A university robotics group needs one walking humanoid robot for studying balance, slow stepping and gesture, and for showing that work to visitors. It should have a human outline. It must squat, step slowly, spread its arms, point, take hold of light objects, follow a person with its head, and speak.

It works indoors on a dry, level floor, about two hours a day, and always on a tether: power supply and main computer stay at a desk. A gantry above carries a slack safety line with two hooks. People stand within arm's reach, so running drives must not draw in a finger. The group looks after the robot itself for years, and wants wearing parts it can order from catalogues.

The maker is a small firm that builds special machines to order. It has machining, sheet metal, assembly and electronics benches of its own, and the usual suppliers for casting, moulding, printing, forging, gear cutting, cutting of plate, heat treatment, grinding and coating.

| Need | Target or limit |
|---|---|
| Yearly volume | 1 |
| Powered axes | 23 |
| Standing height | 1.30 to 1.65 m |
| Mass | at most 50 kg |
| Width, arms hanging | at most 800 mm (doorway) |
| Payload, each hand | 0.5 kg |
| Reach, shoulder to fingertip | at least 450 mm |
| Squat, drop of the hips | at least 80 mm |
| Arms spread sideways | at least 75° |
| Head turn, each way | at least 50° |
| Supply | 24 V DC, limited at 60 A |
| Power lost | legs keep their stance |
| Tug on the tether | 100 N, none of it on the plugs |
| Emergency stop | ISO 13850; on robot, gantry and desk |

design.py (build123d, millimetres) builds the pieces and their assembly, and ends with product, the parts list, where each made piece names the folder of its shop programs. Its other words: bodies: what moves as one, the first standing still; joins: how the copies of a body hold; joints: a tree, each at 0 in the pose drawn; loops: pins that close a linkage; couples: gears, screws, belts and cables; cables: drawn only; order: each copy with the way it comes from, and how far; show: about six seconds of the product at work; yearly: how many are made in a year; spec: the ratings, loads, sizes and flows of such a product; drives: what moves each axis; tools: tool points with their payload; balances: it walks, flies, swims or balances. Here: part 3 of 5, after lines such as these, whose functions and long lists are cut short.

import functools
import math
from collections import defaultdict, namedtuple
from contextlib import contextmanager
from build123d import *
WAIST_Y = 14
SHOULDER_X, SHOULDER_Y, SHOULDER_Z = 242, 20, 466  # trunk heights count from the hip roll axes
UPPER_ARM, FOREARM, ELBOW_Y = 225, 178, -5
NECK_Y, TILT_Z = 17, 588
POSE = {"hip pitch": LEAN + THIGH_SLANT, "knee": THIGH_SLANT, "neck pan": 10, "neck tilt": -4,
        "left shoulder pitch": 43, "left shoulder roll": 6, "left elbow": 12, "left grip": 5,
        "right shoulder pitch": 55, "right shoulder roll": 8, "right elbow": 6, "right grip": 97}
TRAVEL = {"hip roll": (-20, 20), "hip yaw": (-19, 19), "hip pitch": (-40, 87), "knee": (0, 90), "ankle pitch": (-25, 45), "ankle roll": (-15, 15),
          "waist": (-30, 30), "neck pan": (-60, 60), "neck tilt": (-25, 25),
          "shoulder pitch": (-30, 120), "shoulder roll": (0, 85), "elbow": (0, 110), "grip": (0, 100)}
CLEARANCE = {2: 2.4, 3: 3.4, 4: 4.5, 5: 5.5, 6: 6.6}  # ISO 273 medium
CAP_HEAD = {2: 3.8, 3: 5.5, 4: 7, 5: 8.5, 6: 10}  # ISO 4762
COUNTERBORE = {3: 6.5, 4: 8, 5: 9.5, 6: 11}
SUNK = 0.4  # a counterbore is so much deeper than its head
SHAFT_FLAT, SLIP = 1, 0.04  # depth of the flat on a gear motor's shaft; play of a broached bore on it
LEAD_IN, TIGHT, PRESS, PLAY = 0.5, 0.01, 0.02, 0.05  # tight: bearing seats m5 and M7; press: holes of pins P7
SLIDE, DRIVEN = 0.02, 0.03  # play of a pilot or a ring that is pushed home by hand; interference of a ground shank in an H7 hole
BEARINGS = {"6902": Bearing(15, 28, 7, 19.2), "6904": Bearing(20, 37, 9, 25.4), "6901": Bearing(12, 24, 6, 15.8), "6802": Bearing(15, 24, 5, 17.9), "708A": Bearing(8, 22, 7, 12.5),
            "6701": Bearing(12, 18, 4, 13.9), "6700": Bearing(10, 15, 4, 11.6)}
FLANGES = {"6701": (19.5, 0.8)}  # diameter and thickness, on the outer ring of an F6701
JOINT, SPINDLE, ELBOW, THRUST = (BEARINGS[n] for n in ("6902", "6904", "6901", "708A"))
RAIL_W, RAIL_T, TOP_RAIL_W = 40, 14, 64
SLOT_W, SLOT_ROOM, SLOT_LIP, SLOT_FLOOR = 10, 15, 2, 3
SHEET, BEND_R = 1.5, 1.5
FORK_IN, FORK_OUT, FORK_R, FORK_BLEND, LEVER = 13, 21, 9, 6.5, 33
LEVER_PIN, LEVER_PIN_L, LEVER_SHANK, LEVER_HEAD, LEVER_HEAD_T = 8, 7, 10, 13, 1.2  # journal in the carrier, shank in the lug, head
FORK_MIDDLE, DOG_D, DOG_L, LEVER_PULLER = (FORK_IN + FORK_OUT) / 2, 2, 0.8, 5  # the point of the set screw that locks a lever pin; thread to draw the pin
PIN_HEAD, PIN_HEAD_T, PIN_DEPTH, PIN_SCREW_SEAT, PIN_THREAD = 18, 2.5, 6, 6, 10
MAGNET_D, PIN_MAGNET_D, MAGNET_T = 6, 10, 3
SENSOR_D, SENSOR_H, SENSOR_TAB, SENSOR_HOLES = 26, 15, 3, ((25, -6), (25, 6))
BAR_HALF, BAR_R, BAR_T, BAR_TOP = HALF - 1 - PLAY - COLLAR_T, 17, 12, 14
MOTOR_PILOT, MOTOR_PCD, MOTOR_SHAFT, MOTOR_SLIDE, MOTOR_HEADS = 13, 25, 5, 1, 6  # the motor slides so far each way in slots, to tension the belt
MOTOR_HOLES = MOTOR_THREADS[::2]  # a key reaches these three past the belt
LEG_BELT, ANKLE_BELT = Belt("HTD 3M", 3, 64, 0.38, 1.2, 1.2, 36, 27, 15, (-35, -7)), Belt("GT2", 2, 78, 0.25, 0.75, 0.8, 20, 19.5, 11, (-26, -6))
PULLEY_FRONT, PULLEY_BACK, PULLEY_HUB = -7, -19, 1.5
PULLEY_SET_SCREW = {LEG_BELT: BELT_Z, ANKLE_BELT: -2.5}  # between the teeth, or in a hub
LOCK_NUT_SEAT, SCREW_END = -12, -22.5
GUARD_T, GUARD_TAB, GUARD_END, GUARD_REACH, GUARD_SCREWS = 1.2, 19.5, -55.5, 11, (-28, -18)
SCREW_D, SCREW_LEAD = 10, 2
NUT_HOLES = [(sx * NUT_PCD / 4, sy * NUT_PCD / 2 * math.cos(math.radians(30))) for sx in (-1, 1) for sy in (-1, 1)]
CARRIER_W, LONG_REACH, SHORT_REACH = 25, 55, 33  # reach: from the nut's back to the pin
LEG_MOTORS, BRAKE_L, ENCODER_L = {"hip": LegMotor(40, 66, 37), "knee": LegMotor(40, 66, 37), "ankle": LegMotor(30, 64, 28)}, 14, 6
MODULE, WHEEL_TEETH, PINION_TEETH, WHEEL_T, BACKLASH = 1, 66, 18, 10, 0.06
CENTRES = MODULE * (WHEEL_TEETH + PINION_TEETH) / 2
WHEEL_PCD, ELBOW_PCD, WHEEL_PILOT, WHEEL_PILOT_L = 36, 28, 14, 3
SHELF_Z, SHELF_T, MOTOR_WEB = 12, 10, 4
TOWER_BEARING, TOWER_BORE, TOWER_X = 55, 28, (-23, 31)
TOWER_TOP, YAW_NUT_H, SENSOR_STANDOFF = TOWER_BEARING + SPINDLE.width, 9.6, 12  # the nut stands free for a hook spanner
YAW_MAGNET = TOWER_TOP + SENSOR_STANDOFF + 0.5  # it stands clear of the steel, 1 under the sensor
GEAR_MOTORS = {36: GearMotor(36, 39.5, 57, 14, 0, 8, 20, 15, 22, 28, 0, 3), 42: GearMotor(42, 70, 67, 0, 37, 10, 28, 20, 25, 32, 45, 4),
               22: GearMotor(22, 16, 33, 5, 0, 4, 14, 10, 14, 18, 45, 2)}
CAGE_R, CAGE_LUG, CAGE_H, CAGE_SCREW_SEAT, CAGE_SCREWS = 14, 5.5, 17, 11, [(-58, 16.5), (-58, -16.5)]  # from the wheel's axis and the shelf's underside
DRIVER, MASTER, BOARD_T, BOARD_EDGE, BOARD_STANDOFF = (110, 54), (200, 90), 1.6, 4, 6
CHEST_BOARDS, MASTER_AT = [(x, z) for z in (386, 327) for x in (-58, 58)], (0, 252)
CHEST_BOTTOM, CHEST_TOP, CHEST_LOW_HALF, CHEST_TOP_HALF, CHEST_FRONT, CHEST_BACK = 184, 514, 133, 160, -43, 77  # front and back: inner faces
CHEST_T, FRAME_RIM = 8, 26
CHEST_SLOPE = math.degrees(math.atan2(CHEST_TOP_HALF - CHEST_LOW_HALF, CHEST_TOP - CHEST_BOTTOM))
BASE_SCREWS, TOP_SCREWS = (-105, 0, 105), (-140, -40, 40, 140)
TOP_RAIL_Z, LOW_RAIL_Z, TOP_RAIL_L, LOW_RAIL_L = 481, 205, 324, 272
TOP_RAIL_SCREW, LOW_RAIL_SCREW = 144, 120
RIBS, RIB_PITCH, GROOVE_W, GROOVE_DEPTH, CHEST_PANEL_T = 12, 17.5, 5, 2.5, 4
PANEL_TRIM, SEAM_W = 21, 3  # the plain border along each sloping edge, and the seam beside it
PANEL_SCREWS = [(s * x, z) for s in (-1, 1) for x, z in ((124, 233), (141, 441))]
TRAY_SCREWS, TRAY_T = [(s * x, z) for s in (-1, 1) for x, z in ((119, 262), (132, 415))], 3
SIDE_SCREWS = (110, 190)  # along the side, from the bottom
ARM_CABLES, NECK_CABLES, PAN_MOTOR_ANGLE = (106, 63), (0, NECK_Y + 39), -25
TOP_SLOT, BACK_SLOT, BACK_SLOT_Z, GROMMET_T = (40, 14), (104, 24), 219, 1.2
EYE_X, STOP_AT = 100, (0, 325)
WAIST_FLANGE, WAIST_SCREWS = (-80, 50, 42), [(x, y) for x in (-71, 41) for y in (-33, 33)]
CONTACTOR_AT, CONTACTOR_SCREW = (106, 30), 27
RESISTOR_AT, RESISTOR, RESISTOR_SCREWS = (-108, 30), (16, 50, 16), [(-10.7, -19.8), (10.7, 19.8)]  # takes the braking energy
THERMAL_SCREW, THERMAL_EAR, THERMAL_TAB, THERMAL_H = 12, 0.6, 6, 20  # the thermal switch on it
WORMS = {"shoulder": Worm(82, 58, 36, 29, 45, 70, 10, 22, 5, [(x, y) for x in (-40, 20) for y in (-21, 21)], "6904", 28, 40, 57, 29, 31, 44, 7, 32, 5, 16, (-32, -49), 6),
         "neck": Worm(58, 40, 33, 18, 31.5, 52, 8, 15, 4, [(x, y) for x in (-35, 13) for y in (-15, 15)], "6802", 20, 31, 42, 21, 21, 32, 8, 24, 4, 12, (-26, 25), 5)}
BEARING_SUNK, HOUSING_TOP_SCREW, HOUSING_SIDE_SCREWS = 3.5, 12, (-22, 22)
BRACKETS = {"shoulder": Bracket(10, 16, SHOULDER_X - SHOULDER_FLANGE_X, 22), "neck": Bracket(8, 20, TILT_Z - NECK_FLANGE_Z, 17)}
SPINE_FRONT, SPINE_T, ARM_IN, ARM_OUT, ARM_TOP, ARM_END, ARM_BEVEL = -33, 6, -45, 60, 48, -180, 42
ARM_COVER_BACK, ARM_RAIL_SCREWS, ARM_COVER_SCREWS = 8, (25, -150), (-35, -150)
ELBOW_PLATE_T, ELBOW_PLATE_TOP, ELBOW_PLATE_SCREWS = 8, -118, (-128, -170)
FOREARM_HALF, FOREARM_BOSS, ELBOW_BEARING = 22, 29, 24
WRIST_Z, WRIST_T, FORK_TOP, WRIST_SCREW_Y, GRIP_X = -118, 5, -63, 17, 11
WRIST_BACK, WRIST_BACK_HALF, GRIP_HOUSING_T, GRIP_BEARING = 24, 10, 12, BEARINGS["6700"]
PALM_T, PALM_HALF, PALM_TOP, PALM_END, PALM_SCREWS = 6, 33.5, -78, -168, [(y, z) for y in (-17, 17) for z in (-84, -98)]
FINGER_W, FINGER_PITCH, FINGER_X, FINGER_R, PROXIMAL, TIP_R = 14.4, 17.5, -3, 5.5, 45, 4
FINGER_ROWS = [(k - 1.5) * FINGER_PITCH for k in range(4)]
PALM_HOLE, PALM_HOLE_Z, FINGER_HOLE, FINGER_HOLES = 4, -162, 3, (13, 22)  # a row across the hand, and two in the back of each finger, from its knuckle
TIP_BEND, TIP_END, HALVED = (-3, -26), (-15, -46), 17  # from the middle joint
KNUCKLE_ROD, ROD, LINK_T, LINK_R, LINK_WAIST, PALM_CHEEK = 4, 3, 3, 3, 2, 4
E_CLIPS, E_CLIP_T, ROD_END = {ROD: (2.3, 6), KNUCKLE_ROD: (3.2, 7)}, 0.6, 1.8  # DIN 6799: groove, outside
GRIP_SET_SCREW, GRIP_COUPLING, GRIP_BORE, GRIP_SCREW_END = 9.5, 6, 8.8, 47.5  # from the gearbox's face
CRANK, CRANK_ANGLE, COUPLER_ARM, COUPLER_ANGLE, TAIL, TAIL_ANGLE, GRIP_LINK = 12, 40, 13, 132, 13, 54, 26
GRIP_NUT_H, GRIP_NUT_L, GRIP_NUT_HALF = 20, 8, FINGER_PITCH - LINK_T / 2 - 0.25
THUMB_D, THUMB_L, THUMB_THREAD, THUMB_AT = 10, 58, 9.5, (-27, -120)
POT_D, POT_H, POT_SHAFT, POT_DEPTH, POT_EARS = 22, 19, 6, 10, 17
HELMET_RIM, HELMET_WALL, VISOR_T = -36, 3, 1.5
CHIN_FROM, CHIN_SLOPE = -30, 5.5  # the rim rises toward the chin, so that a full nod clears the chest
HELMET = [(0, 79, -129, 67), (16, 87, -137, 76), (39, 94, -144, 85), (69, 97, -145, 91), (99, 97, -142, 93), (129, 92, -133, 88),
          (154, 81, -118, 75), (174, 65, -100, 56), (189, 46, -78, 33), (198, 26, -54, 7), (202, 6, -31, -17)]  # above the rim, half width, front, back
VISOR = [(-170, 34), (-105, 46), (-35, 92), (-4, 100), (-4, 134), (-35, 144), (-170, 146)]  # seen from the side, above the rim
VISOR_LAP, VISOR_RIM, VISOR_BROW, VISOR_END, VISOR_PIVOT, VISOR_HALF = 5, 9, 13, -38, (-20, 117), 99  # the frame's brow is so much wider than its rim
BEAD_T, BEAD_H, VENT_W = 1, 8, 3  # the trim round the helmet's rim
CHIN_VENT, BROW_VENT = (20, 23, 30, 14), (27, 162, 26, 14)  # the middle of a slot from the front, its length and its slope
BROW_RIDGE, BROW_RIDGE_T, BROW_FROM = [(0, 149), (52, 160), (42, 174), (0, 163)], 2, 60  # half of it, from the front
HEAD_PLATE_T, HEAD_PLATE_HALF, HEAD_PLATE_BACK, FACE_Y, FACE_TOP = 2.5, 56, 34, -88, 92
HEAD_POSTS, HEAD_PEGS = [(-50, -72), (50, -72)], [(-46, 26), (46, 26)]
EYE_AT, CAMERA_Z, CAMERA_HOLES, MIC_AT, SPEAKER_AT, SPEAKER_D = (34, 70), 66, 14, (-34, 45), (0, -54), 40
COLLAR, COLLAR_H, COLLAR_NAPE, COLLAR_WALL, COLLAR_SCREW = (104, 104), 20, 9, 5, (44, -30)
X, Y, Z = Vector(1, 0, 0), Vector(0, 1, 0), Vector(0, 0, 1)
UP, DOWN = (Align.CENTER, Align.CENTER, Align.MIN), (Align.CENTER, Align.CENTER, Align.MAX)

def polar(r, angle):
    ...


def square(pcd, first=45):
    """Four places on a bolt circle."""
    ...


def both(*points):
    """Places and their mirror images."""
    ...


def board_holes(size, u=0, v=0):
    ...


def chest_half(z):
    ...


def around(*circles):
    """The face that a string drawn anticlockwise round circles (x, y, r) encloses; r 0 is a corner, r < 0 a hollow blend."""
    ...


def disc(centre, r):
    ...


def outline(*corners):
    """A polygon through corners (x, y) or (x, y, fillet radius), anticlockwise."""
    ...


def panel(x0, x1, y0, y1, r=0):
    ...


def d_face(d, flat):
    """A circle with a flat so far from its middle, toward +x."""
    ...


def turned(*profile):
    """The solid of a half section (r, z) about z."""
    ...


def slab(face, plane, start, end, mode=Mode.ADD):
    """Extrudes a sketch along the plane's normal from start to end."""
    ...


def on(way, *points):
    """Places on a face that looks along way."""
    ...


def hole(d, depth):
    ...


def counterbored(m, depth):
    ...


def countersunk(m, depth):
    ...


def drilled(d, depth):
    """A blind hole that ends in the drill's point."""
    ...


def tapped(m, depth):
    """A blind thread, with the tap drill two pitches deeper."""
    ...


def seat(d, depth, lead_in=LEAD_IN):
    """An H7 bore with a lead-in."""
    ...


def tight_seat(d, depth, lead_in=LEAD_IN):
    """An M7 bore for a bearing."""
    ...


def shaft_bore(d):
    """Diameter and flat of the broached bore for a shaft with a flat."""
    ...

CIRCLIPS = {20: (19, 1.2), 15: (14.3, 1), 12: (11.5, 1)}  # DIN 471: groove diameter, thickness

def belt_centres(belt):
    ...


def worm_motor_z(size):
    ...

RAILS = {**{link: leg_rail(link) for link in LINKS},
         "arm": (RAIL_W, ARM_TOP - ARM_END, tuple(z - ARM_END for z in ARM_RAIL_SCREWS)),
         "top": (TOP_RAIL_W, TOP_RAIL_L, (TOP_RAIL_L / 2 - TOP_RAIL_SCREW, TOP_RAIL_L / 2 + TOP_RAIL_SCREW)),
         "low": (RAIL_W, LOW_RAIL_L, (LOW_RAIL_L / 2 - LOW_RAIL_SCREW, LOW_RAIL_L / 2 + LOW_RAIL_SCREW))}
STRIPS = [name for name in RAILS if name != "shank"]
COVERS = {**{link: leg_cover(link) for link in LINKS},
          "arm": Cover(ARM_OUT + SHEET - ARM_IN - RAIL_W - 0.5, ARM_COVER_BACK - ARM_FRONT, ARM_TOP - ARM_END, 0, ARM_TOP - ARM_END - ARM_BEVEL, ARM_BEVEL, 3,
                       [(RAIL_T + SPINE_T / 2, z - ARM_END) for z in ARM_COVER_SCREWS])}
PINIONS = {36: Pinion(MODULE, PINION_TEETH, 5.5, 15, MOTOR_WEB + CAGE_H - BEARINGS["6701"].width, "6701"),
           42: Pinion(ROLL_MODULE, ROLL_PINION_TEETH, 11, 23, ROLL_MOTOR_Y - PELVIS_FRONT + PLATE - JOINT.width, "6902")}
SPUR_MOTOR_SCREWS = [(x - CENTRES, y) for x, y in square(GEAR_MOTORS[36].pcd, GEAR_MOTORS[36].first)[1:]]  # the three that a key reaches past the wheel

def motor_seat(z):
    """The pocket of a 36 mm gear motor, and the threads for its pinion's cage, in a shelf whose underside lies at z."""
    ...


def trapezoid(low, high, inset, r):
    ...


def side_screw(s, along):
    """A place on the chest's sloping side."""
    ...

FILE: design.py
FRAME_SCREWS = [(x, CHEST_BOTTOM + CHEST_T / 2) for x in BASE_SCREWS] + [(x, CHEST_TOP - CHEST_T / 2) for x in TOP_SCREWS]
RAIL_SCREWS = [(s * x, z) for s in (-1, 1) for x, z in ((TOP_RAIL_SCREW, TOP_RAIL_Z), (LOW_RAIL_SCREW, LOW_RAIL_Z))]
EYE_Z = CHEST_TOP - 20


def make_chest_frame():
    """Front or rear wall of the chest; y is up and +z is outside."""
    with BuildPart() as frame:
        with BuildSketch():
            add(outline((-CHEST_LOW_HALF, CHEST_BOTTOM - 2), (CHEST_LOW_HALF, CHEST_BOTTOM - 2), (CHEST_LOW_HALF, CHEST_BOTTOM), (CHEST_TOP_HALF, CHEST_TOP), (CHEST_TOP_HALF, CHEST_TOP + 2),
                        (-CHEST_TOP_HALF, CHEST_TOP + 2), (-CHEST_TOP_HALF, CHEST_TOP), (-CHEST_LOW_HALF, CHEST_BOTTOM)))
            add(trapezoid(CHEST_BOTTOM + FRAME_RIM - 6, CHEST_TOP - FRAME_RIM - 4, FRAME_RIM, 10), mode=Mode.SUBTRACT)
        extrude(amount=CHEST_T)
        with on(Z, *[(*p, CHEST_T) for p in FRAME_SCREWS]):
            countersunk(4, CHEST_T)
        with on(Z, *[(*p, CHEST_T) for p in RAIL_SCREWS + PANEL_SCREWS + TRAY_SCREWS]):
            hole(4, CHEST_T)
        with on(Z, (EYE_X, EYE_Z, CHEST_T), (-EYE_X, EYE_Z, CHEST_T)):
            hole(8, CHEST_T)
        for s in (-1, 1):
            with on(polar(s, -s * CHEST_SLOPE), *[side_screw(s, along) + Z * CHEST_T / 2 for along in SIDE_SCREWS]):
                tapped(4, 8)
    return frame.part


def edge_threads(places):
    for s, y in ((-1, CHEST_FRONT), (1, CHEST_BACK)):
        with on(Y * s, *[(x, y, CHEST_T / 2) for x in places]):
            tapped(4, 9.5)


def make_chest_base():
    with BuildPart() as base:
        with BuildSketch():
            add(panel(1 - CHEST_LOW_HALF, CHEST_LOW_HALF - 1, CHEST_FRONT, CHEST_BACK, 1))
            add(around((0, WAIST_Y, 37), *[(x, WAIST_Y + y, CAGE_LUG + 1.5) for x, y in CAGE_SCREWS]), mode=Mode.SUBTRACT)  # waist gears
            add(panel(56, 84, -28, 62, 8), mode=Mode.SUBTRACT)
        extrude(amount=CHEST_T)
        with on(-Z, *[(x, WAIST_Y + y) for x, y in WAIST_SCREWS]):
            hole(5, CHEST_T)
        with on(-Z, *[(CONTACTOR_AT[0], CONTACTOR_AT[1] + s * CONTACTOR_SCREW) for s in (-1, 1)]):
            hole(4, CHEST_T)
        with on(-Z, *[Vector(RESISTOR_AT) + Vector(p) for p in RESISTOR_SCREWS + both((THERMAL_SCREW, 0))]):
            hole(3, CHEST_T)
        edge_threads(BASE_SCREWS)
    return base.part


SHOULDER_SCREWS = [(s * (CHEST_TOP_HALF - WORMS["shoulder"].t / 2), SHOULDER_Y + y) for s in (-1, 1) for y in (-HOUSING_TOP_SCREW, HOUSING_TOP_SCREW)]
TOP_WAYS = NECK_CABLES, ARM_CABLES, (-ARM_CABLES[0], ARM_CABLES[1])
COLLAR_SCREWS = [(s * COLLAR_SCREW[0], NECK_Y + s * COLLAR_SCREW[1]) for s in (-1, 1)]
PAN_SCREWS = [tuple(Vector(0, NECK_Y) + polar(-x, PAN_MOTOR_ANGLE))[:2] for x in WORMS["neck"].mounts]


def make_chest_top():
    w = WORMS["neck"]
    with BuildPart() as top:
        with BuildSketch():
            add(panel(1 - CHEST_TOP_HALF, CHEST_TOP_HALF - 1, CHEST_FRONT, CHEST_BACK, 1))
            with Locations((0, NECK_Y)):
                Circle(w.flange / 2 + 1, mode=Mode.SUBTRACT)
            with Locations(*TOP_WAYS):
                SlotOverall(*TOP_SLOT, mode=Mode.SUBTRACT)  # cable ways to head and arms
        extrude(amount=CHEST_T)
        with on(Z, *[(*p, CHEST_T) for p in SHOULDER_SCREWS]):
            countersunk(6, CHEST_T)
        with on(Z, *[(*p, CHEST_T) for p in PAN_SCREWS]):
            countersunk(w.mount, CHEST_T)
        with on(Z, *[(*p, CHEST_T) for p in COLLAR_SCREWS]):
            hole(4, CHEST_T)
        edge_threads(TOP_SCREWS)
    return top.part


def make_grommet(slot, depth):
    """Lines a cable slot; its flange lies on z = 0"""
    t = GROMMET_T
    with BuildPart() as grommet:
        for grown, start, end, mode in ((1.5, 0, t, Mode.ADD), (-0.15, -depth, 0, Mode.ADD), (-0.15 - t, -depth, t, Mode.SUBTRACT)):
            with BuildSketch(Plane.XY.offset(start)):
                SlotOverall(slot[0] + 2 * grown, slot[1] + 2 * grown)
            extrude(amount=end - start, mode=mode)
        for end in (0, -1):
            fillet(grommet.faces().sort_by(Axis.Z)[end].inner_wires()[0].edges(), 0.4 * t)
    return grommet.part


PANEL_LOW, PANEL_HIGH = LOW_RAIL_Z + RAIL_W / 2 + 0.5, TOP_RAIL_Z - TOP_RAIL_W / 2 - 0.5


def make_chest_panel():
    middle = (PANEL_LOW + PANEL_HIGH) / 2
    with BuildPart() as front:
        slab(trapezoid(PANEL_LOW, PANEL_HIGH, 0, 1), Plane.XY, 0, CHEST_PANEL_T)
        with BuildSketch(Plane.XY.offset(CHEST_PANEL_T)):
            for k in range(RIBS):
                z = middle + (k - (RIBS - 1) / 2) * RIB_PITCH
                with Locations((0, z)):
                    SlotOverall(2 * (chest_half(z) - PANEL_TRIM - 2 * SEAM_W), GROOVE_W)
            for s in (-1, 1):
                with Locations((s * (chest_half(middle) - PANEL_TRIM - SEAM_W / 2), middle)):
                    SlotOverall(PANEL_HIGH - PANEL_LOW - 2 * SEAM_W, SEAM_W, rotation=90 - s * CHEST_SLOPE)
        extrude(amount=-GROOVE_DEPTH, mode=Mode.SUBTRACT)
        with on(Z, *[(*p, CHEST_PANEL_T) for p in PANEL_SCREWS]):
            hole(CLEARANCE[4], CHEST_PANEL_T)
    return front.part


def make_side_cover():
    """Lies on the frames' sloping edges; x is the robot's y, and y runs up the side."""
    w, length = WORMS["shoulder"], (CHEST_TOP - CHEST_BOTTOM) / math.cos(math.radians(CHEST_SLOPE))
    front, back, notch = CHEST_FRONT - CHEST_T, CHEST_BACK + CHEST_T, SHOULDER_Z - w.tail - CHEST_BOTTOM - 1
    with BuildPart() as cover:
        with BuildSketch():
            add(outline((front, 0, 1), (back, 0, 1), (back, length, 1), (SHOULDER_Y + w.half + 1, length, 1), (SHOULDER_Y + w.half + 1, notch, 1),
                        (SHOULDER_Y - w.half - 1, notch, 1), (SHOULDER_Y - w.half - 1, length, 1), (front, length, 1)))
            with Locations(*[(x, y) for x in (front + CHEST_T / 2, back - CHEST_T / 2) for y in SIDE_SCREWS]):
                Circle(CLEARANCE[4] / 2, mode=Mode.SUBTRACT)
        extrude(amount=SHEET)
    return cover.part


def make_back_cover():
    """With vents, the stop button and the slot for the leads that cross the waist"""
    with BuildPart() as cover:
        with BuildSketch():
            add(trapezoid(CHEST_BOTTOM + 12, EYE_Z - 12, 1, 2))
            with Locations(*PANEL_SCREWS):
                Circle(CLEARANCE[4] / 2, mode=Mode.SUBTRACT)
            with Locations(STOP_AT):
                Circle(11.2, mode=Mode.SUBTRACT)
            with Locations((0, BACK_SLOT_Z)):
                SlotOverall(*BACK_SLOT, mode=Mode.SUBTRACT)
            with Locations((0, 270), (0, 390)):
                with GridLocations(70, 11, 3, 4):
                    SlotOverall(56, 5, mode=Mode.SUBTRACT)
        extrude(amount=SHEET)
    return cover.part


TRAY_POSTS = [p for at in CHEST_BOARDS for p in board_holes(DRIVER, *at)] + board_holes(MASTER, *MASTER_AT)


def make_tray():
    """Carries the chest's boards behind the front frame"""
    with BuildPart() as tray:
        with BuildSketch():
            add(trapezoid(CHEST_BOTTOM + 18, 434, 8, 4))
            with Locations(*TRAY_SCREWS):
                Circle(CLEARANCE[4] / 2, mode=Mode.SUBTRACT)
            with Locations(*CHEST_BOARDS):
                RectangleRounded(DRIVER[0] - 26, DRIVER[1] - 12, 6, mode=Mode.SUBTRACT)
            with Locations(MASTER_AT):
                RectangleRounded(MASTER[0] - 26, MASTER[1] - 22, 6, mode=Mode.SUBTRACT)
            with Locations(*TRAY_POSTS):
                Circle(3 / 2, mode=Mode.SUBTRACT)
        extrude(amount=TRAY_T)
    return tray.part


# ---------------------------------------------------------------- shoulders and neck


def set_screw_z(size):
    w = WORMS[size]
    return (BEARING_SUNK + w.t) / 2


def make_worm_housing(size):
    """Bearing block on a worm gear motor's face. The bearing at the motor is pressed in; the one at the flange slides in with the spindle"""
    w = WORMS[size]
    b = BEARINGS[w.bearing]
    with BuildPart() as housing:
        slab(outline((-w.tail, -w.half, 4), (w.head, -w.half), (w.head, w.half), (-w.tail, w.half, 4)), Plane.XY, 0, w.t)
        with on(Z, (0, 0, w.t)):
            seat(b.outside + SLIDE, b.width)
            hole(w.bore, w.t)
        with on(-Z, (0, 0, 0)):
            tight_seat(b.outside, b.width + BEARING_SUNK)
        with on(Z, *[(*p, w.t) for p in w.holes]):
            counterbored(w.screw, w.t)
        with on(Z, *[(x, 0, w.t) for x in w.mounts]):
            tapped(w.mount, 2.2 * w.mount)
        with on(X, (w.head, 0, set_screw_z(size))):
            hole(3.5, w.head)  # way for the key to the set screw
        if size == "shoulder":
            with on(X, *[(w.head, y, w.t / 2) for y in (-HOUSING_TOP_SCREW, HOUSING_TOP_SCREW)]):
                tapped(6, 14)
        else:
            with on(Y, *[(x, w.half, w.t / 2) for x in HOUSING_SIDE_SCREWS]):
                tapped(4, 9)
    return housing.part


def worm_spindle_profile(size):
    w = WORMS[size]
    b = BEARINGS[w.bearing]
    r, (groove, t), face, pilot = (b.bore + TIGHT) / 2, CIRCLIPS[b.bore], w.t + 1 + w.flange_t, (w.pilot - PLAY) / 2
    clip, shoulder = BEARING_SUNK - t - 0.1, b.ring / 2 - 0.3
    return ((0, 0.4), (r - 0.4, 0.4), (r, 0.8), (r, clip), (groove / 2, clip), (groove / 2, BEARING_SUNK), (r, BEARING_SUNK), (r, w.t), (shoulder, w.t), (shoulder, w.t + 1),
            (w.flange / 2, w.t + 1), (w.flange / 2, face), (pilot, face), (pilot, face + 2.5), (pilot - LEAD_IN, face + 3), (0, face + 3))


def make_worm_spindle(size):
    w, profile = WORMS[size], worm_spindle_profile(size)
    with BuildPart() as spindle:
        add(turned(*profile))
        with on(-Z, (0, 0, 0)):
            hole(w.shaft + 0.2, BEARING_SUNK)  # for the round root of the shaft
        slab(d_face(*shaft_bore(w.shaft)), Plane.XY, 0, profile[-1][1], Mode.SUBTRACT)
        with on(Z, *[(x, y, w.t + 1 + w.flange_t) for x, y in square(w.pcd)]):
            hole(w.bolt, w.flange_t)
        with on(X, (BEARINGS[w.bearing].bore, 0, set_screw_z(size))):
            hole(w.bolt, BEARINGS[w.bearing].bore)
    return spindle.part


def make_bracket(size):
    """An angle between two spindle flanges whose axes cross: its leg lies on x = 0, its arm before the second flange."""
    w, k = WORMS[size], BRACKETS[size]
    with BuildPart() as bracket:
        slab(around((0, -k.half, 0), (k.reach, 0, k.half), (0, k.half, 0)), Plane.XZ, k.offset, k.offset + k.t)
        slab(panel(0, k.t, -k.half, k.half), Plane.XZ, -k.half, k.offset)
        with on(-X, (0, 0, 0)):
            hole(w.pilot, k.t)
        with on(-X, *[(0, y, z) for y, z in square(w.pcd)]):
            hole(CLEARANCE[w.bolt], k.t)
        with on(Y, (k.reach, -k.offset, 0)):
            seat(w.pilot, k.t)
        with on(-Y, *[(k.reach + x, -k.offset - k.t, z) for x, z in square(w.pcd)]):
            counterbored(w.bolt, k.t)
    return bracket.part


# ---------------------------------------------------------------- arms and hands

ARM_RAIL_X, ELBOW_PLATE_X = ARM_IN + RAIL_W / 2, ARM_IN + ELBOW_PLATE_T / 2
ROLL_FACE_Y = WORMS["shoulder"].flange_t + 1 - BRACKETS["shoulder"].offset  # of the roll housing


def make_spine():
    """Main plate of the upper arm; y is up and +z is its front."""
    w = WORMS["shoulder"]
    with BuildPart() as spine:
        with BuildSketch():
            add(outline((ARM_IN, ARM_END, 2), (ARM_OUT, ARM_END, 2), (ARM_OUT, ARM_TOP - ARM_BEVEL - 2, 2), (ARM_OUT - ARM_BEVEL, ARM_TOP - 2, 2), (ARM_IN, ARM_TOP - 2, 2)))
            add(panel(-16, 44, ARM_END + 12, -64, 8), mode=Mode.SUBTRACT)
            with Locations((3, 0)):
                Circle(22, mode=Mode.SUBTRACT)
            with Locations(*[(0, z) for z in w.mounts]):
                Circle(CLEARANCE[w.mount] / 2, mode=Mode.SUBTRACT)
        extrude(amount=SPINE_T)
        with on(Z, *[(ARM_RAIL_X, z, SPINE_T) for z in ARM_RAIL_SCREWS]):
            hole(4, SPINE_T)
        with on(Z, *[(ELBOW_PLATE_X, z, SPINE_T) for z in ELBOW_PLATE_SCREWS]):
            countersunk(4, SPINE_T)
        with on(X, *[(ARM_OUT, z, SPINE_T / 2) for z in ARM_COVER_SCREWS]):
            tapped(3, 7.5)
    return spine.part


def make_arm_spacer():
    """Between the spine and the roll housing"""
    w = WORMS["shoulder"]
    with BuildPart() as spacer:
        with BuildSketch():
            add(panel(-w.half + 6, w.half - 6, -w.tail, -25, 3))
            with Locations(*[(0, z) for z in w.mounts]):
                Circle(CLEARANCE[w.mount] / 2, mode=Mode.SUBTRACT)
        extrude(amount=ROLL_FACE_Y - SPINE_FRONT - SPINE_T)
    return spacer.part


def make_elbow_plate():
    """Stands on the spine's back and carries the elbow spindle; the origin lies on the elbow axis."""
    front, top, half = SPINE_FRONT + SPINE_T - ELBOW_Y, ELBOW_PLATE_TOP + UPPER_ARM, ELBOW_PLATE_T / 2
    with BuildPart() as plate:
        slab(around((0, 0, -front), (front + 16, top - 4, 4), (front, top, 0)), Plane.YZ, -half, half)
        for s in (-1, 1):
            with on(X * s, (s * half, 0, 0)):
                seat(WHEEL_PILOT, half)
        with on(X, *[(half, y, z) for y, z in square(ELBOW_PCD)]):
            hole(CLEARANCE[5], ELBOW_PLATE_T)
        with on(-Y, *[(0, front, z + UPPER_ARM) for z in ELBOW_PLATE_SCREWS]):
            tapped(4, 11.5)
    return plate.part


def make_forearm():
    """z is the elbow axis, outward; the wrist lies toward -x."""
    w, gap = FOREARM_HALF, GEAR_MOTORS[22].d / 2 + 0.5
    with BuildPart() as arm:
        slab(around((0, 0, w), (WRIST_Z, w, 0), (WRIST_Z, gap, 0), (FORK_TOP - 4, gap - 4, -4), (FORK_TOP - 4, 4 - gap, -4), (WRIST_Z, -gap, 0), (WRIST_Z, -w, 0)), Plane.XY, 0, SHELF_T)
        Cylinder(w, FOREARM_BOSS, align=UP)
        with on(Z, (0, 0, FOREARM_BOSS)):
            tight_seat(ELBOW.outside, FOREARM_BOSS - ELBOW_BEARING + ELBOW.width)
            hole(ELBOW.outside - 4, FOREARM_BOSS)
        with on(-Z, (0, 0, 0)):
            seat(ELBOW.outside + SLIDE, ELBOW.width)
        motor_seat(0)
        with on(Z, (0, POT_EARS, FOREARM_BOSS), (0, -POT_EARS, FOREARM_BOSS)):
            tapped(3, 7)
        with on(Z, *[(z, y, SHELF_T) for y, z in PALM_SCREWS]):
            hole(4, SHELF_T)
        with on(-X, *[(WRIST_Z, s * WRIST_SCREW_Y, SHELF_T / 2) for s in (-1, 1)]):
            tapped(4, 9.5)
    return arm.part


def wrist_face():
    side = [(0, -FOREARM_HALF, 1), (GRIP_X, -FOREARM_HALF, 3), (WRIST_BACK, -WRIST_BACK_HALF, 5)]
    return outline(*side, *[(x, -y, r) for x, y, r in side[::-1]])


WRIST_SCREWS = [(SHELF_T / 2, s * WRIST_SCREW_Y) for s in (-1, 1)]
GRIP_MOTOR_SCREWS = [(GRIP_X + x, y) for x, y in square(GEAR_MOTORS[22].pcd)]


def make_wrist_plate():
    with BuildPart() as plate:
        with BuildSketch():
            add(wrist_face())
            with Locations(*WRIST_SCREWS):
                Circle(CLEARANCE[4] / 2, mode=Mode.SUBTRACT)
            with Locations(*GRIP_MOTOR_SCREWS):
                Circle(2.2 / 2, mode=Mode.SUBTRACT)
            with Locations((GRIP_X, 0)):
                Circle(GEAR_MOTORS[22].boss / 2 + PLAY, mode=Mode.SUBTRACT)
        extrude(amount=WRIST_T)
    return plate.part


def make_grip_housing():
    """Hangs under the wrist plate with the grip screw's bearing; its tongue and the palm guide the nut"""
    b, t = GRIP_BEARING, GRIP_HOUSING_T
    with BuildPart() as housing:
        slab(wrist_face(), Plane.XY, -t, 0)
        slab(panel(GRIP_NUT_H + 0.1, WRIST_BACK, 3 - WRIST_BACK_HALF, WRIST_BACK_HALF - 3, 1), Plane.XY, PALM_END - WRIST_Z + WRIST_T + 2, -t)
        with on(-Z, (GRIP_X, 0, -t)):
            tight_seat(b.outside, b.width)
            hole(b.outside - 2, t)
        with on(Z, *WRIST_SCREWS):
            hole(CLEARANCE[4], t)
        with on(Z, *GRIP_MOTOR_SCREWS):
            hole(CAP_HEAD[2] + 0.4, 2 + SUNK)
        with on(X, (WRIST_BACK, 0, WRIST_T - GRIP_SET_SCREW)):
            hole(3.5, WRIST_BACK - GRIP_X)  # way for the key to the set screw
    return housing.part


COUPLER_PIVOT = polar(COUPLER_ARM, COUPLER_ANGLE)  # x, z from the knuckle


def make_palm():
    """With two cheeks for the knuckle rod and the coupler's rod."""
    wide, knuckle = PALM_HALF + PALM_CHEEK, -FOREARM
    with BuildPart() as palm:
        slab(outline((-wide, knuckle - 6), (-PALM_HALF, knuckle - 6), (-PALM_HALF, PALM_END, 3), (PALM_HALF, PALM_END, 3), (PALM_HALF, knuckle - 6), (wide, knuckle - 6),
                     (wide, -116, 10), (FOREARM_HALF + 1, -100, 10), (FOREARM_HALF + 1, PALM_TOP, 4), (-FOREARM_HALF - 1, PALM_TOP, 4), (-FOREARM_HALF - 1, -100, 10), (-wide, -116, 10)),
             Plane.YZ, -PALM_T, 0)
        for s in (-1, 1):
            slab(panel(-17, 2, knuckle - 6, PALM_END + 6), Plane.XZ, *sorted((s * PALM_HALF, s * wide)))
        with on(Y, (FINGER_X, wide, knuckle)):
            hole(KNUCKLE_ROD + PLAY, 2 * wide)
        with on(Y, (FINGER_X + COUPLER_PIVOT.X, wide, knuckle + COUPLER_PIVOT.Y)):
            hole(ROD + PLAY, 2 * wide)
        with on(X, *[(0, y, z) for y, z in PALM_SCREWS + [THUMB_AT, (-THUMB_AT[0], THUMB_AT[1])]]):
            hole(CLEARANCE[4], PALM_T)
        with on(X, *[(0, y, PALM_HOLE_Z) for y in FINGER_ROWS]):
            hole(PALM_HOLE, PALM_T)
    return palm.part


def thumb_profile():
    r = THUMB_D / 2
    return (0, 0), (r + 1, 0), (r + 1, 14), (r, 16), (r, THUMB_L - 3), (r - 2.5, THUMB_L), (0, THUMB_L)


def make_thumb():
    with BuildPart() as thumb:
        add(turned(*thumb_profile()))
        with on(-Z, (0, 0, 0)):
            tapped(4, THUMB_THREAD)
    return thumb.part


def make_proximal():
    """First finger joint: it hangs along -y, +x is the back of the hand, and its end is halved for the fingertip."""
    crank, tail = polar(CRANK, CRANK_ANGLE), polar(TAIL, TAIL_ANGLE)
    with BuildPart() as finger:
        slab(around((0, 0, FINGER_R), (0, -PROXIMAL, FINGER_R), (FINGER_R + 6, -9, -6), (crank.X, crank.Y, 3.5)), Plane.XY, -FINGER_W / 2, FINGER_W / 2)
        slab(panel(-10, 10, -PROXIMAL - 10, HALVED - PROXIMAL), Plane.XY, -0.1, FINGER_W / 2, Mode.SUBTRACT)
        with on(Z, (0, 0, FINGER_W / 2)):
            hole(KNUCKLE_ROD + PLAY, FINGER_W)
        with on(Z, (0, -PROXIMAL, FINGER_W / 2), (crank.X, crank.Y, FINGER_W / 2)):
            hole(ROD + PLAY, FINGER_W)
        with on(Z, (tail.X + FINGER_R - E_CLIPS[ROD][1] / 2 - LEAD_IN, tail.Y - PROXIMAL, FINGER_W / 2)):
            hole(2 * FINGER_R, FINGER_W)  # room for the tip rod's clip
        with on(X, *[(FINGER_R, -y, 0) for y in FINGER_HOLES]):
            hole(FINGER_HOLE, 2 * FINGER_R)
    return finger.part


def make_fingertip():
    tail = polar(TAIL, TAIL_ANGLE)
    with BuildPart() as tip:
        slab(around((0, 0, FINGER_R), (*TIP_END, TIP_R), (*TIP_BEND, FINGER_R), (FINGER_R + 6, -4, -6), disc(tail, LINK_R)), Plane.XY, -FINGER_W / 2, FINGER_W / 2)
        slab(panel(-20, 20, 5 - HALVED, 20), Plane.XY, -FINGER_W / 2, 0.1, Mode.SUBTRACT)
        with on(Z, (0, 0, FINGER_W / 2), (tail.X, tail.Y, FINGER_W / 2)):
            hole(ROD + PLAY, FINGER_W)
    return tip.part


def make_pad(length, width, t):
    with BuildPart() as pad:
        with BuildSketch():
            RectangleRounded(length, width, 2)
        extrude(amount=t)
    return pad.part


COUPLER = (Vector(0, -PROXIMAL) + polar(TAIL, TAIL_ANGLE) - COUPLER_PIVOT).length


def make_link(length):
    with BuildPart() as link:
        with BuildSketch():
            with Locations((length / 2, 0)):
                Rectangle(length, 2 * LINK_WAIST)
            with Locations((0, 0), (length, 0)):
                Circle(LINK_R)
            fillet([v for v in vertices() if 0 < v.X < length and abs(v.Y) > 1], LINK_R)
            with Locations((0, 0), (length, 0)):
                Circle((ROD + PLAY) / 2, mode=Mode.SUBTRACT)
        extrude(amount=LINK_T / 2, both=True)
    return link.part


def grip_screw_profile():
    """Coupling with the bearing's seat, collar, relief and thread; z counts from the gearbox's face."""
    r, collar, ring, end = (GRIP_BEARING.bore + TIGHT) / 2, GRIP_BEARING.ring / 2, WRIST_T + GRIP_HOUSING_T, GRIP_SCREW_END
    return ((0, GRIP_COUPLING), (r - 0.4, GRIP_COUPLING), (r, GRIP_COUPLING + 0.4), (r, ring), (collar, ring), (collar, ring + 1.5), (2.3, ring + 1.5), (2.3, ring + 3.5),
            (3, ring + 3.5), (3, end - 0.7), (2.3, end), (0, end))


def make_grip_screw():
    """M6, on the shaft of the grip motor; its collar puts the grip's thrust on the bearing"""
    with BuildPart() as screw:
        add(turned(*grip_screw_profile()))
        with on(-Z, (0, 0, GRIP_COUPLING)):
            drilled(GEAR_MOTORS[22].shaft, GRIP_BORE)
        with on(X, (GRIP_BEARING.bore, 0, GRIP_SET_SCREW)):
            hole(3, GRIP_BEARING.bore)
    return screw.part


def make_grip_nut():
    """Slides on the back of the palm and pushes the two finger links"""
    with BuildPart() as nut:
        slab(panel(0.1 - GRIP_X, GRIP_NUT_H - GRIP_X, -GRIP_NUT_HALF, GRIP_NUT_HALF, 1), Plane.XY, -GRIP_NUT_L / 2, GRIP_NUT_L / 2)
        Hole(6 / 2)
        for s in (-1, 1):
            with on(Y * s, (0, s * GRIP_NUT_HALF, 0)):
                drilled(ROD - PRESS, 7.5)
    return nut.part


# ---------------------------------------------------------------- head


@functools.cache
def helmet_body(inset):
    """The helmet's outer shape, or what lies so far under it; z counts from the rim."""
    sections = []
    for k, (z, half, front, back) in enumerate(HELMET):
        below, above = HELMET[max(k - 1, 0)], HELMET[min(k + 1, len(HELMET) - 1)]
        slope = math.atan2(below[1] - above[1], above[0] - below[0]) if k else 0
        side, mid = inset * math.cos(slope), (front + back) / 2
        height = z - inset * math.sin(slope) - (inset > 0 and not k)
        points = [(((half - side) * math.cos(t)) * (1 + 0.05 * math.sin(t)), mid + ((back - front) / 2 - side) * math.sin(t), height) for t in (j * math.pi / 8 + math.pi / 2 for j in range(16))]
        sections.append(Wire([Edge.make_spline([Vector(p) for p in points], periodic=True, parameters=list(range(17)))]))
    return Solid.make_loft(sections)


def visor_zone(inset):
    face = outline(*[(y, z, 14) for y, z in VISOR])
    return Solid.extrude(Plane.YZ.offset(-120) * (offset(face, -inset, mode=Mode.PRIVATE).face() if inset else face), X * 240)


HEAD_PLATE_Z = WORMS["neck"].half + HEAD_PLATE_T - HELMET_RIM  # its upper face above the rim
VISOR_SEAT = VISOR_HALF - 3  # where visor and helmet meet at the pivots


def visor_window(inset):
    return visor_zone(inset) & Solid.make_box(240, 200, VISOR[-1][1] - VISOR_BROW - inset, Plane((-120, VISOR_END - inset - 200, 0)))


def under_rim(height):
    """All that lies lower than so far above the helmet's rim."""
    chin = Vector(CHIN_FROM, height) + polar(130, 180 - CHIN_SLOPE)
    return Solid.extrude(Plane.YZ.offset(-120) * outline((120, -5), (120, height), (CHIN_FROM, height), (chin.X, chin.Y), (chin.X, -5)), X * 240)


def make_helmet():
    with BuildPart() as posts:
        with Locations(*[(x, y, HEAD_PLATE_Z) for x, y in HEAD_POSTS + HEAD_PEGS]):
            Cylinder(6, 160, align=UP)  # for the head plate
        add(helmet_body(HELMET_WALL / 2), mode=Mode.INTERSECT)
    with BuildPart() as helmet:
        add(helmet_body(0))
        add(helmet_body(-BEAD_T) & under_rim(BEAD_H))
        add(helmet_body(-BROW_RIDGE_T) & Solid.extrude(Plane.XZ.offset(BROW_FROM) * outline(*BROW_RIDGE, *[(-x, z) for x, z in BROW_RIDGE[2:0:-1]]), -Y * 100))
        for room in (helmet_body(HELMET_WALL), visor_window(VISOR_LAP), under_rim(0)):
            add(room, mode=Mode.SUBTRACT)
        with BuildSketch(Plane.XZ.offset(BROW_FROM)):
            for x, z, length, slope in (CHIN_VENT, BROW_VENT):
                for s in (-1, 1):
                    with Locations((s * x, z)):
                        SlotOverall(length, VENT_W, rotation=s * slope)
        extrude(amount=100, mode=Mode.SUBTRACT)
        add(posts.part)
        with on(-Z, *[(x, y, HEAD_PLATE_Z) for x, y in HEAD_POSTS]):
            hole(5, 9)
        with on(-Z, *[(x, y, HEAD_PLATE_Z) for x, y in HEAD_PEGS]):
            add(turned((0, 0), (2, 0), (2, 4), (1.2, 5), (0, 5)))
        for s in (-1, 1):
            with on(X * s, (s * VISOR_SEAT, *VISOR_PIVOT)):
                Cylinder(6, 10, align=DOWN)  # boss for the visor's screw
                hole(5, 10)
            with on(X * s, (s * 105, -32, 46)):
                hole(5, 20)  # sound hole
    return helmet.part


def make_visor_frame():
    with BuildPart() as frame:
        add(((helmet_body(-VISOR_T - 0.2) - helmet_body(-0.2)) & visor_zone(0)) - visor_window(VISOR_RIM))
        for s in (-1, 1):
            with on(X * s, (s * VISOR_HALF, *VISOR_PIVOT)):
                Cylinder(8, VISOR_HALF - VISOR_SEAT, align=DOWN)
                hole(CLEARANCE[4], 10)
                with Locations((0, 0, VISOR_SEAT - VISOR_HALF)):
                    hole(13, 5)
    return frame.part


def make_visor():
    with BuildPart() as visor:
        add((helmet_body(-0.1) - helmet_body(VISOR_T - 0.1)) & visor_window(VISOR_LAP + 0.5))
    return visor.part


TILT_FACE_X = BRACKETS["neck"].offset - WORMS["neck"].flange_t - 1 - WORMS["neck"].t  # of the tilt gearbox
HEAD_SCREWS = [(TILT_FACE_X + WORMS["neck"].t / 2, y) for y in HOUSING_SIDE_SCREWS]
SOUND_HOLES = [SPEAKER_AT] + [tuple(Vector(SPEAKER_AT) + polar(10, a))[:2] for a in range(0, 360, 60)]
CAMERA_SCREWS = [(x, CAMERA_Z + z) for x in (-CAMERA_HOLES, CAMERA_HOLES) for z in (-CAMERA_HOLES, CAMERA_HOLES)]
HEAD_FLOOR_HOLES = [(*p, CLEARANCE[4]) for p in HEAD_POSTS + HEAD_PEGS + HEAD_SCREWS] + [(*p, 6) for p in SOUND_HOLES]
HEAD_FACE_HOLES = [(0, CAMERA_Z, 15), (*MIC_AT, 9.9)] + [(*p, CLEARANCE[3]) for p in CAMERA_SCREWS] + [(s * EYE_AT[0], EYE_AT[1], 16.2) for s in (-1, 1)]


def make_head_plate():
    """Carries the helmet, and on its upturned front the camera, the eyes and the microphone"""
    t, z, w = HEAD_PLATE_T, WORMS["neck"].half, HEAD_PLATE_HALF
    with BuildPart() as plate:
        slab(outline((FACE_Y, z, 2 * t), (HEAD_PLATE_BACK, z), (HEAD_PLATE_BACK, z + t), (FACE_Y + t, z + t, t), (FACE_Y + t, FACE_TOP), (FACE_Y, FACE_TOP)), Plane.YZ, -w, w)
        for x, y, d in HEAD_FLOOR_HOLES:
            with on(-Z, (x, y, z)):
                hole(d, t)
        for x, height, d in HEAD_FACE_HOLES:
            with on(-Y, (x, FACE_Y, height)):
                hole(d, t)
    return plate.part


def make_collar():
    with BuildPart() as collar:
        with BuildSketch():
            RectangleRounded(*COLLAR, 14)
            RectangleRounded(COLLAR[0] - 2 * COLLAR_WALL, COLLAR[1] - 2 * COLLAR_WALL, 14 - COLLAR_WALL, mode=Mode.SUBTRACT)
            with Locations(*[(x, y - NECK_Y) for x, y in COLLAR_SCREWS]):
                Circle(6)
        extrude(amount=COLLAR_H)
        slab(outline((-10, COLLAR_H), (COLLAR[1] / 2 - 12, COLLAR_NAPE), (COLLAR[1], COLLAR_NAPE), (COLLAR[1], COLLAR_H)),
             Plane.YZ, -COLLAR[0], COLLAR[0], Mode.SUBTRACT)  # room for the helmet
        with on(Z, *[(x, y - NECK_Y, COLLAR_H) for x, y in COLLAR_SCREWS]):
            hole(CLEARANCE[4], COLLAR_H)
            hole(COUNTERBORE[4], COLLAR_H - 4)
    return collar.part


# ---------------------------------------------------------------- placing

PLACES, BODIES = defaultdict(list), defaultdict(list)
JOINS, JOINTS, LOOPS, COUPLES, DRIVES, TOOLS, CABLES, GROUPS = ([] for _ in range(8))
BENCH = [[]]  # the steps of the robot, and of each group that is being built aside
FRAMES, SOCKETS = {}, {}  # of the bodies; of the sockets, with z pointing out
ORIGIN, OUTSIDE = Vector(), 400

# A mirrored limb takes the twin B of a handed piece; any other piece is turned over about its plane of symmetry.
HANDED = {"Hip plate", "Thigh plate", "Shank plate", "Hub cheek", "Ankle cheek", "Hip cover", "Arm cover", "Hip cradle", "Roll sector", "Arm spine",
          "Belt guard", "Belt fence", "Ankle belt guard", "Ankle belt fence"}
SYMMETRY = {**{f"{name.title()} {piece}": (X, 0) for name in RAILS for piece in ("rail", "strip")},
            **{piece: (X, 0) for piece in ("Hip lever", "Knee lever", "Joint brace", "Ankle lever", "Roll beam", "Foot cheek", "Foot deck", "Foot plate", "Sole", "Load mat",
                                           "Arm spacer", "Elbow plate", "Driver board", "Hip motor", "Knee motor", "Ankle motor", "Knee saddle", "Calf guide", "Motor hanger")},
            **{piece: (Z, 0) for piece in ("Shoulder bracket", "Finger", "Fingertip")},
            "Thigh cover": (Z, COVERS["thigh"].length / 2), "Shank cover": (Z, COVERS["shank"].length / 2), "Side cover": (Z, SHEET / 2)}

# Rated and peak torque in N m and speed in degrees a second, at the joint.
# Hip pitch and knee: 0.2 N m through 50 : 16 and a lead of 2 push with 1770 N. That is 58 N m at mid-stroke, and 45 from -17 to 62 degrees at the hip
# and from 4 to 84 at the knee; at the ends of its travel, where a leg swings free, the hip keeps 19 and 29. The ankles push with 750 N
# The brakes hold, without friction: hip roll 142 N m, hip pitch and knee 97 at mid-stroke, the ankles 45 at mid-stroke and 36 at the ends.
RATINGS = {"hip roll": (58, 75, 40), "hip yaw": (10, 20, 40), "hip pitch": (45, 75, 50), "knee": (45, 75, 60), "ankle pitch": (24, 45, 50), "ankle roll": (24, 36, 40), "waist": (10, 20, 40),
           "neck pan": (3, 4.5, 90), "neck tilt": (3, 4.5, 60), "shoulder pitch": (10, 15, 60), "shoulder roll": (10, 15, 60), "elbow": (10, 15, 60), "grip": (1, 1.5, 90)}


def listed(vector):
    return [round(c, 5) for c in vector]


def kind_of(axis):
    return axis.removeprefix("left ").removeprefix("right ")


def posed(axis):
    return POSE.get(axis, POSE.get(kind_of(axis), 0))


class Frame:
    """Axes that are fixed to a body. A right limb has those of the left one, mirrored."""

    def __init__(self, body, origin=ORIGIN, axes=(X, Y, Z)):
        self.body, self.origin, self.axes = body, origin, axes
        self.hand = round(axes[0].cross(axes[1]).dot(axes[2]))

    def way(self, v):
        return sum((a * c for a, c in zip(self.axes, Vector(v))), ORIGIN)

    def point(self, p=ORIGIN):
        return self.origin + self.way(p)

    def local(self, other, p=ORIGIN):
        """Where a point of another frame lies in this one."""
        return Vector(*[(other.point(p) - self.origin).dot(a) for a in self.axes])

    def at(self, p=ORIGIN, z=Z, x=None):
        x = x or (X if abs(z.X) < 0.9 else Z)
        return Frame(self.body, self.point(p), tuple(self.way(a) for a in (x, z.cross(x), z)))

    def up(self, height):
        return self.at((0, 0, height))

    def turned(self, axis, angle):
        return Frame(self.body, self.origin, tuple(self.way(a.rotate(Axis(ORIGIN, axis), angle)) for a in (X, Y, Z)))

    def mirrored(self, normal=X, offset=0):
        return Frame(self.body, self.point(normal * 2 * offset), tuple(self.way(a - normal * 2 * a.dot(normal)) for a in (X, Y, Z)))

    def on(self, other):
        return Frame(other.body, self.origin, self.axes)

    def joint(self, name, axis=Z, kind="hinge", body=None, **more):
        """Adds a joint at the origin and gives the same axes on the body that it moves."""
        way = self.way(axis) * (self.hand if kind == "hinge" else 1)
        JOINTS.append({"name": name, "type": kind, "on": self.body, "moves": body or name, "at": listed(self.origin), "axis": listed(way), **more})
        return Frame(body or name, self.origin, self.axes)

    def axis(self, name, axis, body):
        FRAMES[body] = self.joint(name, axis, body=body, range=[end - posed(name) for end in TRAVEL[kind_of(name)]]).turned(axis, posed(name))
        return FRAMES[body]

    def place(self, piece):
        if piece in HANDED:
            piece, frame = (f"{piece} A", self) if self.hand > 0 else (f"{piece} B", self.mirrored())
        else:
            frame = self if self.hand > 0 else self.mirrored(*SYMMETRY.get(piece, (Y, 0)))
        PLACES[piece].append(Plane(frame.origin, x_dir=frame.axes[0], z_dir=frame.axes[2]).location)
        BODIES[self.body].append(f"{piece}-{len(PLACES[piece])}")
        return BODIES[self.body][-1]

    def bring(self, copies, come=Z, travel=OUTSIDE, path=None, **more):
        """A step of the order."""
        how = more or ({"path": [listed(self.way(move)) for move in path]} if path else {"from": listed(self.way(come).normalized()), "travel": travel})
        BENCH[-1].append({"put": list(copies), **how})
        return copies

    def put(self, piece, come=Z, travel=OUTSIDE, path=None, **joins):
        """Places a piece as a step of its own; joins: press=copy, glue=copy."""
        copy, = self.bring([self.place(piece)], come, travel, path)
        for kind, other in joins.items():
            join(copy, other, kind)
        return copy

    def screws(self, piece, way, points, travel=OUTSIDE):
        """Fasteners whose heads look along way."""
        return self.bring([self.at(p, way).place(piece) for p in points], way, travel)


def join(a, b, kind="press"):
    JOINS.append([a, b, kind])


@contextmanager
def aside(name, frame, come=Z, travel=OUTSIDE, path=None):
    """Builds a group on the bench, then brings it."""
    BENCH.append([])
    yield
    GROUPS.append({"group": name, "steps": BENCH.pop()})
    frame.bring([f"@{name}"], come, travel, path)


def drive(axis, stator, rotor, **more):
    DRIVES.append({"joint": axis, "by": [stator, rotor], **dict(zip(("rated", "peak", "speed"), RATINGS[kind_of(axis)])), **more})


def bearing(name, frame, housing, shaft_side, come=Z):
    """Presses a bearing into its housing and gives its inner ring."""
    outer, inner = frame.bring([frame.place(f"Bearing {name} outer"), frame.on(shaft_side).place(f"Bearing {name} inner")], come)
    join(outer, housing)
    return inner


def sensor(axis, frame, magnet, shaft, piece="Magnet"):
    """An angle sensor over its magnet, which is glued to the end of the shaft."""
    magnet.put(piece, glue=shaft)
    frame.put("Angle sensor")
    frame.screws("Screw M3x8", Z, [(*p, SENSOR_TAB) for p in SENSOR_HOLES])
    SOCKETS[f"{axis} sensor"] = frame.at((SENSOR_D / 2 + 3.5, 0, 10), X)


def pivot(face, hub_side, ring, sensed=None):
    """A joint pin through a bearing into its hub, and the screw that clamps them; face: the outside of the bearing's plate."""
    head = face.on(hub_side)
    pin = head.put("Joint pin", press=ring)
    head.screws("Pin screw", Z, [Z * -PIN_SCREW_SEAT])
    if sensed:
        sensor(sensed, face, head.up(PIN_HEAD_T - MAGNET_T + 1), pin, "Pin magnet")


def board(name, frame, piece="Driver board", size=DRIVER):
    posts = board_holes(size)
    frame.screws("Standoff M3x6", Z, posts)
    frame.up(BOARD_STANDOFF).put(piece)
    frame.screws("Screw M3x6", Z, [(*p, BOARD_STANDOFF + BOARD_T) for p in posts])
    FRAMES[f"{name} board"] = frame.up(BOARD_STANDOFF + BOARD_T)


def rail(name, frame, screw):
    """A slotted rail, whose face looks along the frame's y, and the strip over its screws."""
    bar = frame.put(f"{name.title()} rail", Y)
    frame.screws(screw, Y, [(0, SLOT_FLOOR, z) for z in RAILS[name][2]])
    if name in STRIPS:
        frame.put(f"{name.title()} strip", Y, snap=bar)


def cover(name, frame):
    c = COVERS[name]
    frame.put(f"{name.title()} cover", X - Y)
    frame.screws(f"Button screw M{c.screw}x8", X, [(0, y, z) for y, z in c.screws])


# ---------------------------------------------------------------- drives


def screw_drive(axis, size, base, trunnion, across, lever, beam, pin):
    """A ball screw drive that swings in base and pushes the beam; gives the beam's copy."""
    reach, belt, motor = (SHORT_REACH, ANKLE_BELT, "Ankle") if size == "ankle" else (LONG_REACH, LEG_BELT, size.title())
    stroke, motor_x = base.local(lever, pin) - Vector(trunnion), -belt_centres(belt)
    bar = base.at(trunnion, stroke.normalized(), across).joint(f"{axis} bar", X)
    nut = bar.up(stroke.length).joint(f"{axis} nut", Z, "slide")
    screw, rotor = bar.joint(f"{axis} screw"), bar.at((motor_x, 0, 0), Z, -X).joint(f"{axis} rotor")
    face, hood, m = bar.at((motor_x, 0, BAR_T / 2), Z, X if across == Y else -X), bar.mirrored(Y) if across == Y else bar, LEG_MOTORS[size]
    SOCKETS[f"{axis} motor"] = face.at((0, m.brake / 2 + 3, m.can + BRAKE_L + ENCODER_L / 2), Y)
    LOOPS.append({"between": [nut.body, lever.body], "at": listed(nut.origin), "axis": listed(nut.way(X))})

    def named(piece):
        return f"Ankle {piece.lower()}" if belt == ANKLE_BELT else piece

    def motor_pulley():
        copy = rotor.put(named("Motor pulley"), -Z)
        rotor.screws("Set screw M3x3", X, [(MOTOR_SHAFT / 2 - 0.5 + 3, 0, PULLEY_SET_SCREW[belt])])
        return copy

    spindle, ball_nut = bar.bring([screw.place(f"{motor} ball screw"), nut.up(-reach).place(f"{motor} ball nut")])
    nut.put("Short carrier" if size == "ankle" else "Long carrier")
    nut.screws("Screw M4x12", -Z, [(*p, -reach) for p in NUT_HOLES])
    with aside(f"{axis} bar", bar, -Z):
        block = bar.put("Drive bar")
        hood.put(named("Belt fence"), Y)
        hood.screws("Countersunk screw M3x8", Y, [(x, GUARD_TAB, 0) for x in GUARD_SCREWS])
        join(bearing("708A", bar.up(BAR_TOP - THRUST.width), block, screw), spindle)
        screw.up(THRUST.width - BAR_T / 2).put("Bearing spacer", -Z)
        join(bearing("708A", bar.up(-BAR_T / 2), block, screw, -Z), spindle)
        for s in (-1, 1):
            bar.at((s * BAR_HALF, 0, 0), X * s).put("Trunnion pin", press=block)
    fork, lock = lever.place(beam), -Z if beam == "Roll beam" else Y
    bar.bring([fork], Z if beam != "Roll beam" else bar.local(lever) - Z * stroke.length)
    for s in (-1, 1):
        lever.at(Vector(pin) + across * s * FORK_OUT, across * s).put("Lever pin", press=fork)
    lever.screws("Dog screw", lock, [Vector(pin) + across * s * FORK_MIDDLE + lock * (LEVER_SHANK / 2 - DOG_L + 5) for s in (-1, 1)])
    with aside(f"{axis} motor", bar, path=[Z * (BAR_T / 2 - PULLEY_BACK + 1), -X * OUTSIDE]):
        stator, armature = bar.bring([face.place(f"{motor} motor"), rotor.up(BAR_T / 2).place(f"{motor} rotor")])
        small = belt == ANKLE_BELT and motor_pulley()  # only the small pulley passes through the bar
    bar.screws("Screw M3x12", -Z, [(motor_x + x, y, 3 + SUNK - BAR_T / 2) for x, y in MOTOR_HOLES])
    small, big = small or motor_pulley(), screw.put(named("Screw pulley"), -Z)
    screw.screws("Lock nut M8x1", -Z, [Z * LOCK_NUT_SEAT])  # 6 N m: it clamps pulley, inner rings and spacer with 3.8 kN, and friction carries the torque
    loop = bar.put(named("Timing belt"), -Z)  # slipped on with the motor slid in; the motor is then drawn out with 60 N and its screws are tightened
    hood.put(named("Belt guard"), -Y)
    hood.screws("Countersunk screw M3x8", -Y, [(x, -GUARD_TAB, 0) for x in GUARD_SCREWS])
    COUPLES.append({"follows": screw.body, "drive": nut.body, "ratio": -bar.hand * 360 / SCREW_LEAD, "between": [spindle, ball_nut], "unit": True})
    COUPLES.append({"follows": rotor.body, "drive": screw.body, "between": [small, big], "belt": loop})
    drive(axis, stator, armature, brake=True)
    return fork


def gear_motor(axis, size, face, shaft):
    """The parts of a planetary gear motor."""
    g = GEAR_MOTORS[size]
    parts = ["gearbox", "motor", "brake" if g.brake else "encoder"]
    copies = face.bring([face.place(f"Gear motor {size} {part}") for part in parts] + [shaft.place(f"Gear motor {size} shaft")], -Z)
    SOCKETS[f"{axis} motor"] = face.at((0.47 * g.d + 2.5, 0, -g.gear - g.can - g.encoder / 2), X) if g.encoder else face.at((0, 0, -g.gear - g.can - BRAKE_L - 5), -Z)
    drive(axis, copies[0], copies[-1], **({"brake": True} if g.brake else {}))


def pinion_shaft(axis, size, face, wheel, wheel_teeth):
    """The frame of a gear motor's shaft, turned so that its pinion meshes with the wheel."""
    teeth, centre = PINIONS[size].teeth, wheel.local(face)
    phase = math.degrees(math.atan2(centre.Y, centre.X)) * (1 + wheel_teeth / teeth) + 180 + 180 / teeth
    return face.at(ORIGIN, Z, face.local(wheel, polar(1, phase)) - face.local(wheel)).joint(f"{axis} pinion")


def pinion(axis, size, face, shaft, housing, wheel, wheel_teeth, wheel_moves):
    """Presses a pinion's outer bearing into its housing, and the pinion into the bearing."""
    p = PINIONS[size]
    copy = shaft.put(f"Pinion {p.teeth}", -Z, press=bearing(p.bearing, face.up(p.journal), housing, shaft, -Z if p.bearing in FLANGES else Z))
    joint_way, pinion_way = (Vector(j["axis"]) for name in (axis, shaft.body) for j in JOINTS if j["name"] == name)
    COUPLES.append({"follows": shaft.body, "drive": axis, "ratio": round(joint_way.dot(pinion_way)) * (-1 if wheel_moves else 1) * wheel_teeth / p.teeth, "between": [copy, wheel]})


def spur_drive(axis, piece, shelf, wheel, wheel_moves, socket):
    """The 36 mm gear motor in its shelf, the geared spindle, and the pinion in its cage; gives the spindle."""
    face = shelf.at((-CENTRES, 0, MOTOR_WEB), -Z, socket)
    shaft = pinion_shaft(axis, 36, face, wheel, WHEEL_TEETH)
    gear_motor(axis, 36, face, shaft)
    shelf.screws("Countersunk screw M3x10", -Z, SPUR_MOTOR_SCREWS)
    with aside(f"{axis} spindle", shelf, -Z):  # goes in and comes out by hand: no press force passes through balls
        spindle = wheel.put(piece)
        if piece == "Elbow spindle":  # it has no nut to clamp it, so it carries its near bearing pressed on
            join(shelf.bring([shelf.place("Bearing 6901 outer"), shelf.on(wheel).place("Bearing 6901 inner")])[1], spindle)
    with aside(f"{axis} pinion", shelf, -Z):
        pinion(axis, 36, face, shaft, shelf.put("Pinion cage"), spindle, WHEEL_TEETH, wheel_moves)
    shelf.screws("Screw M4x20", -Z, [(*p, -CAGE_SCREW_SEAT) for p in CAGE_SCREWS])  # tightened once the shaft has centred the cage
    return spindle


def yaw_unit(axis, piece, frame, wheel, wheel_moves):
    """Tower, motor and spindle of a hip's yaw or the waist; gives the tower's copy."""
    housing = frame.put(piece)
    bearing("6904", frame.up(TOWER_BEARING), housing, wheel)
    wheel.up(SHELF_Z + SPINDLE.width).put("Spindle sleeve", -Z)
    bearing("6904", frame.up(SHELF_Z), housing, wheel, -Z)
    spindle = spur_drive(axis, "Yaw spindle", frame.up(SHELF_Z), wheel, wheel_moves, X if wheel_moves else -X)
    wheel.up(TOWER_TOP).put("Lock nut KM4")  # 30 N m: it clamps both inner rings and the sleeve against the spindle's shoulder with 8 kN
    frame.screws(f"Standoff M3x{SENSOR_STANDOFF}", Z, [(*p, TOWER_TOP) for p in SENSOR_HOLES])
    sensor(axis, frame.up(TOWER_TOP + SENSOR_STANDOFF), wheel.up(YAW_MAGNET), spindle)
    return housing


def worm_unit(axis, size, frame, shaft):
    """A worm gear motor with its bearing block and spindle; both frames lie on the gearbox's face."""
    w, name = WORMS[size], size.title()
    b = BEARINGS[w.bearing]
    SOCKETS[f"{axis} motor"] = frame.at((w.end - w.box_l - w.motor_l - 5, 0, worm_motor_z(size)), -X)
    housing = frame.put(f"{name} housing")
    far, near = bearing(w.bearing, frame.up(BEARING_SUNK), housing, shaft, -Z), frame.up(w.t - b.width)
    with aside(f"{axis} spindle", frame):  # the far inner ring stands on a cup, whose floor stops the spindle's tail: no press force passes through balls
        spindle = shaft.put(f"{name} spindle", press=far)
        join(near.bring([near.place(f"Bearing {w.bearing} outer"), near.on(shaft).place(f"Bearing {w.bearing} inner")], -Z)[1], spindle)
        shaft.screws(f"Set screw M{w.bolt}x{w.bolt}", X, [(w.shaft / 2 - SHAFT_FLAT + w.bolt, 0, set_screw_z(size))])
    shaft.up(BEARING_SUNK - CIRCLIPS[b.bore][1]).put(f"Circlip {b.bore}", -Z)
    unit, output = frame.bring([frame.place(f"{name} worm motor"), shaft.place(f"{name} worm shaft")], -Z)
    drive(axis, unit, output)
    frame.screws({"shoulder": "Screw M5x30", "neck": "Screw M4x20"}[size], Z, [(*p, w.t - w.screw - SUNK) for p in w.holes])
    back = frame.at((0, 0, -w.box_h), -Z, -X)
    sensor(axis, back, back.on(shaft), output)


def worm_frames(size, flange, fixed, moving, z, x, spindle_x=None):
    """The frames of a worm unit whose flange's face lies at the point flange of the fixed or the moving frame."""
    w = WORMS[size]
    return [frame.at(flange, z, way).up(-w.flange_t - 1 - w.t) for frame, way in ((fixed, x), (moving, spindle_x or x))]
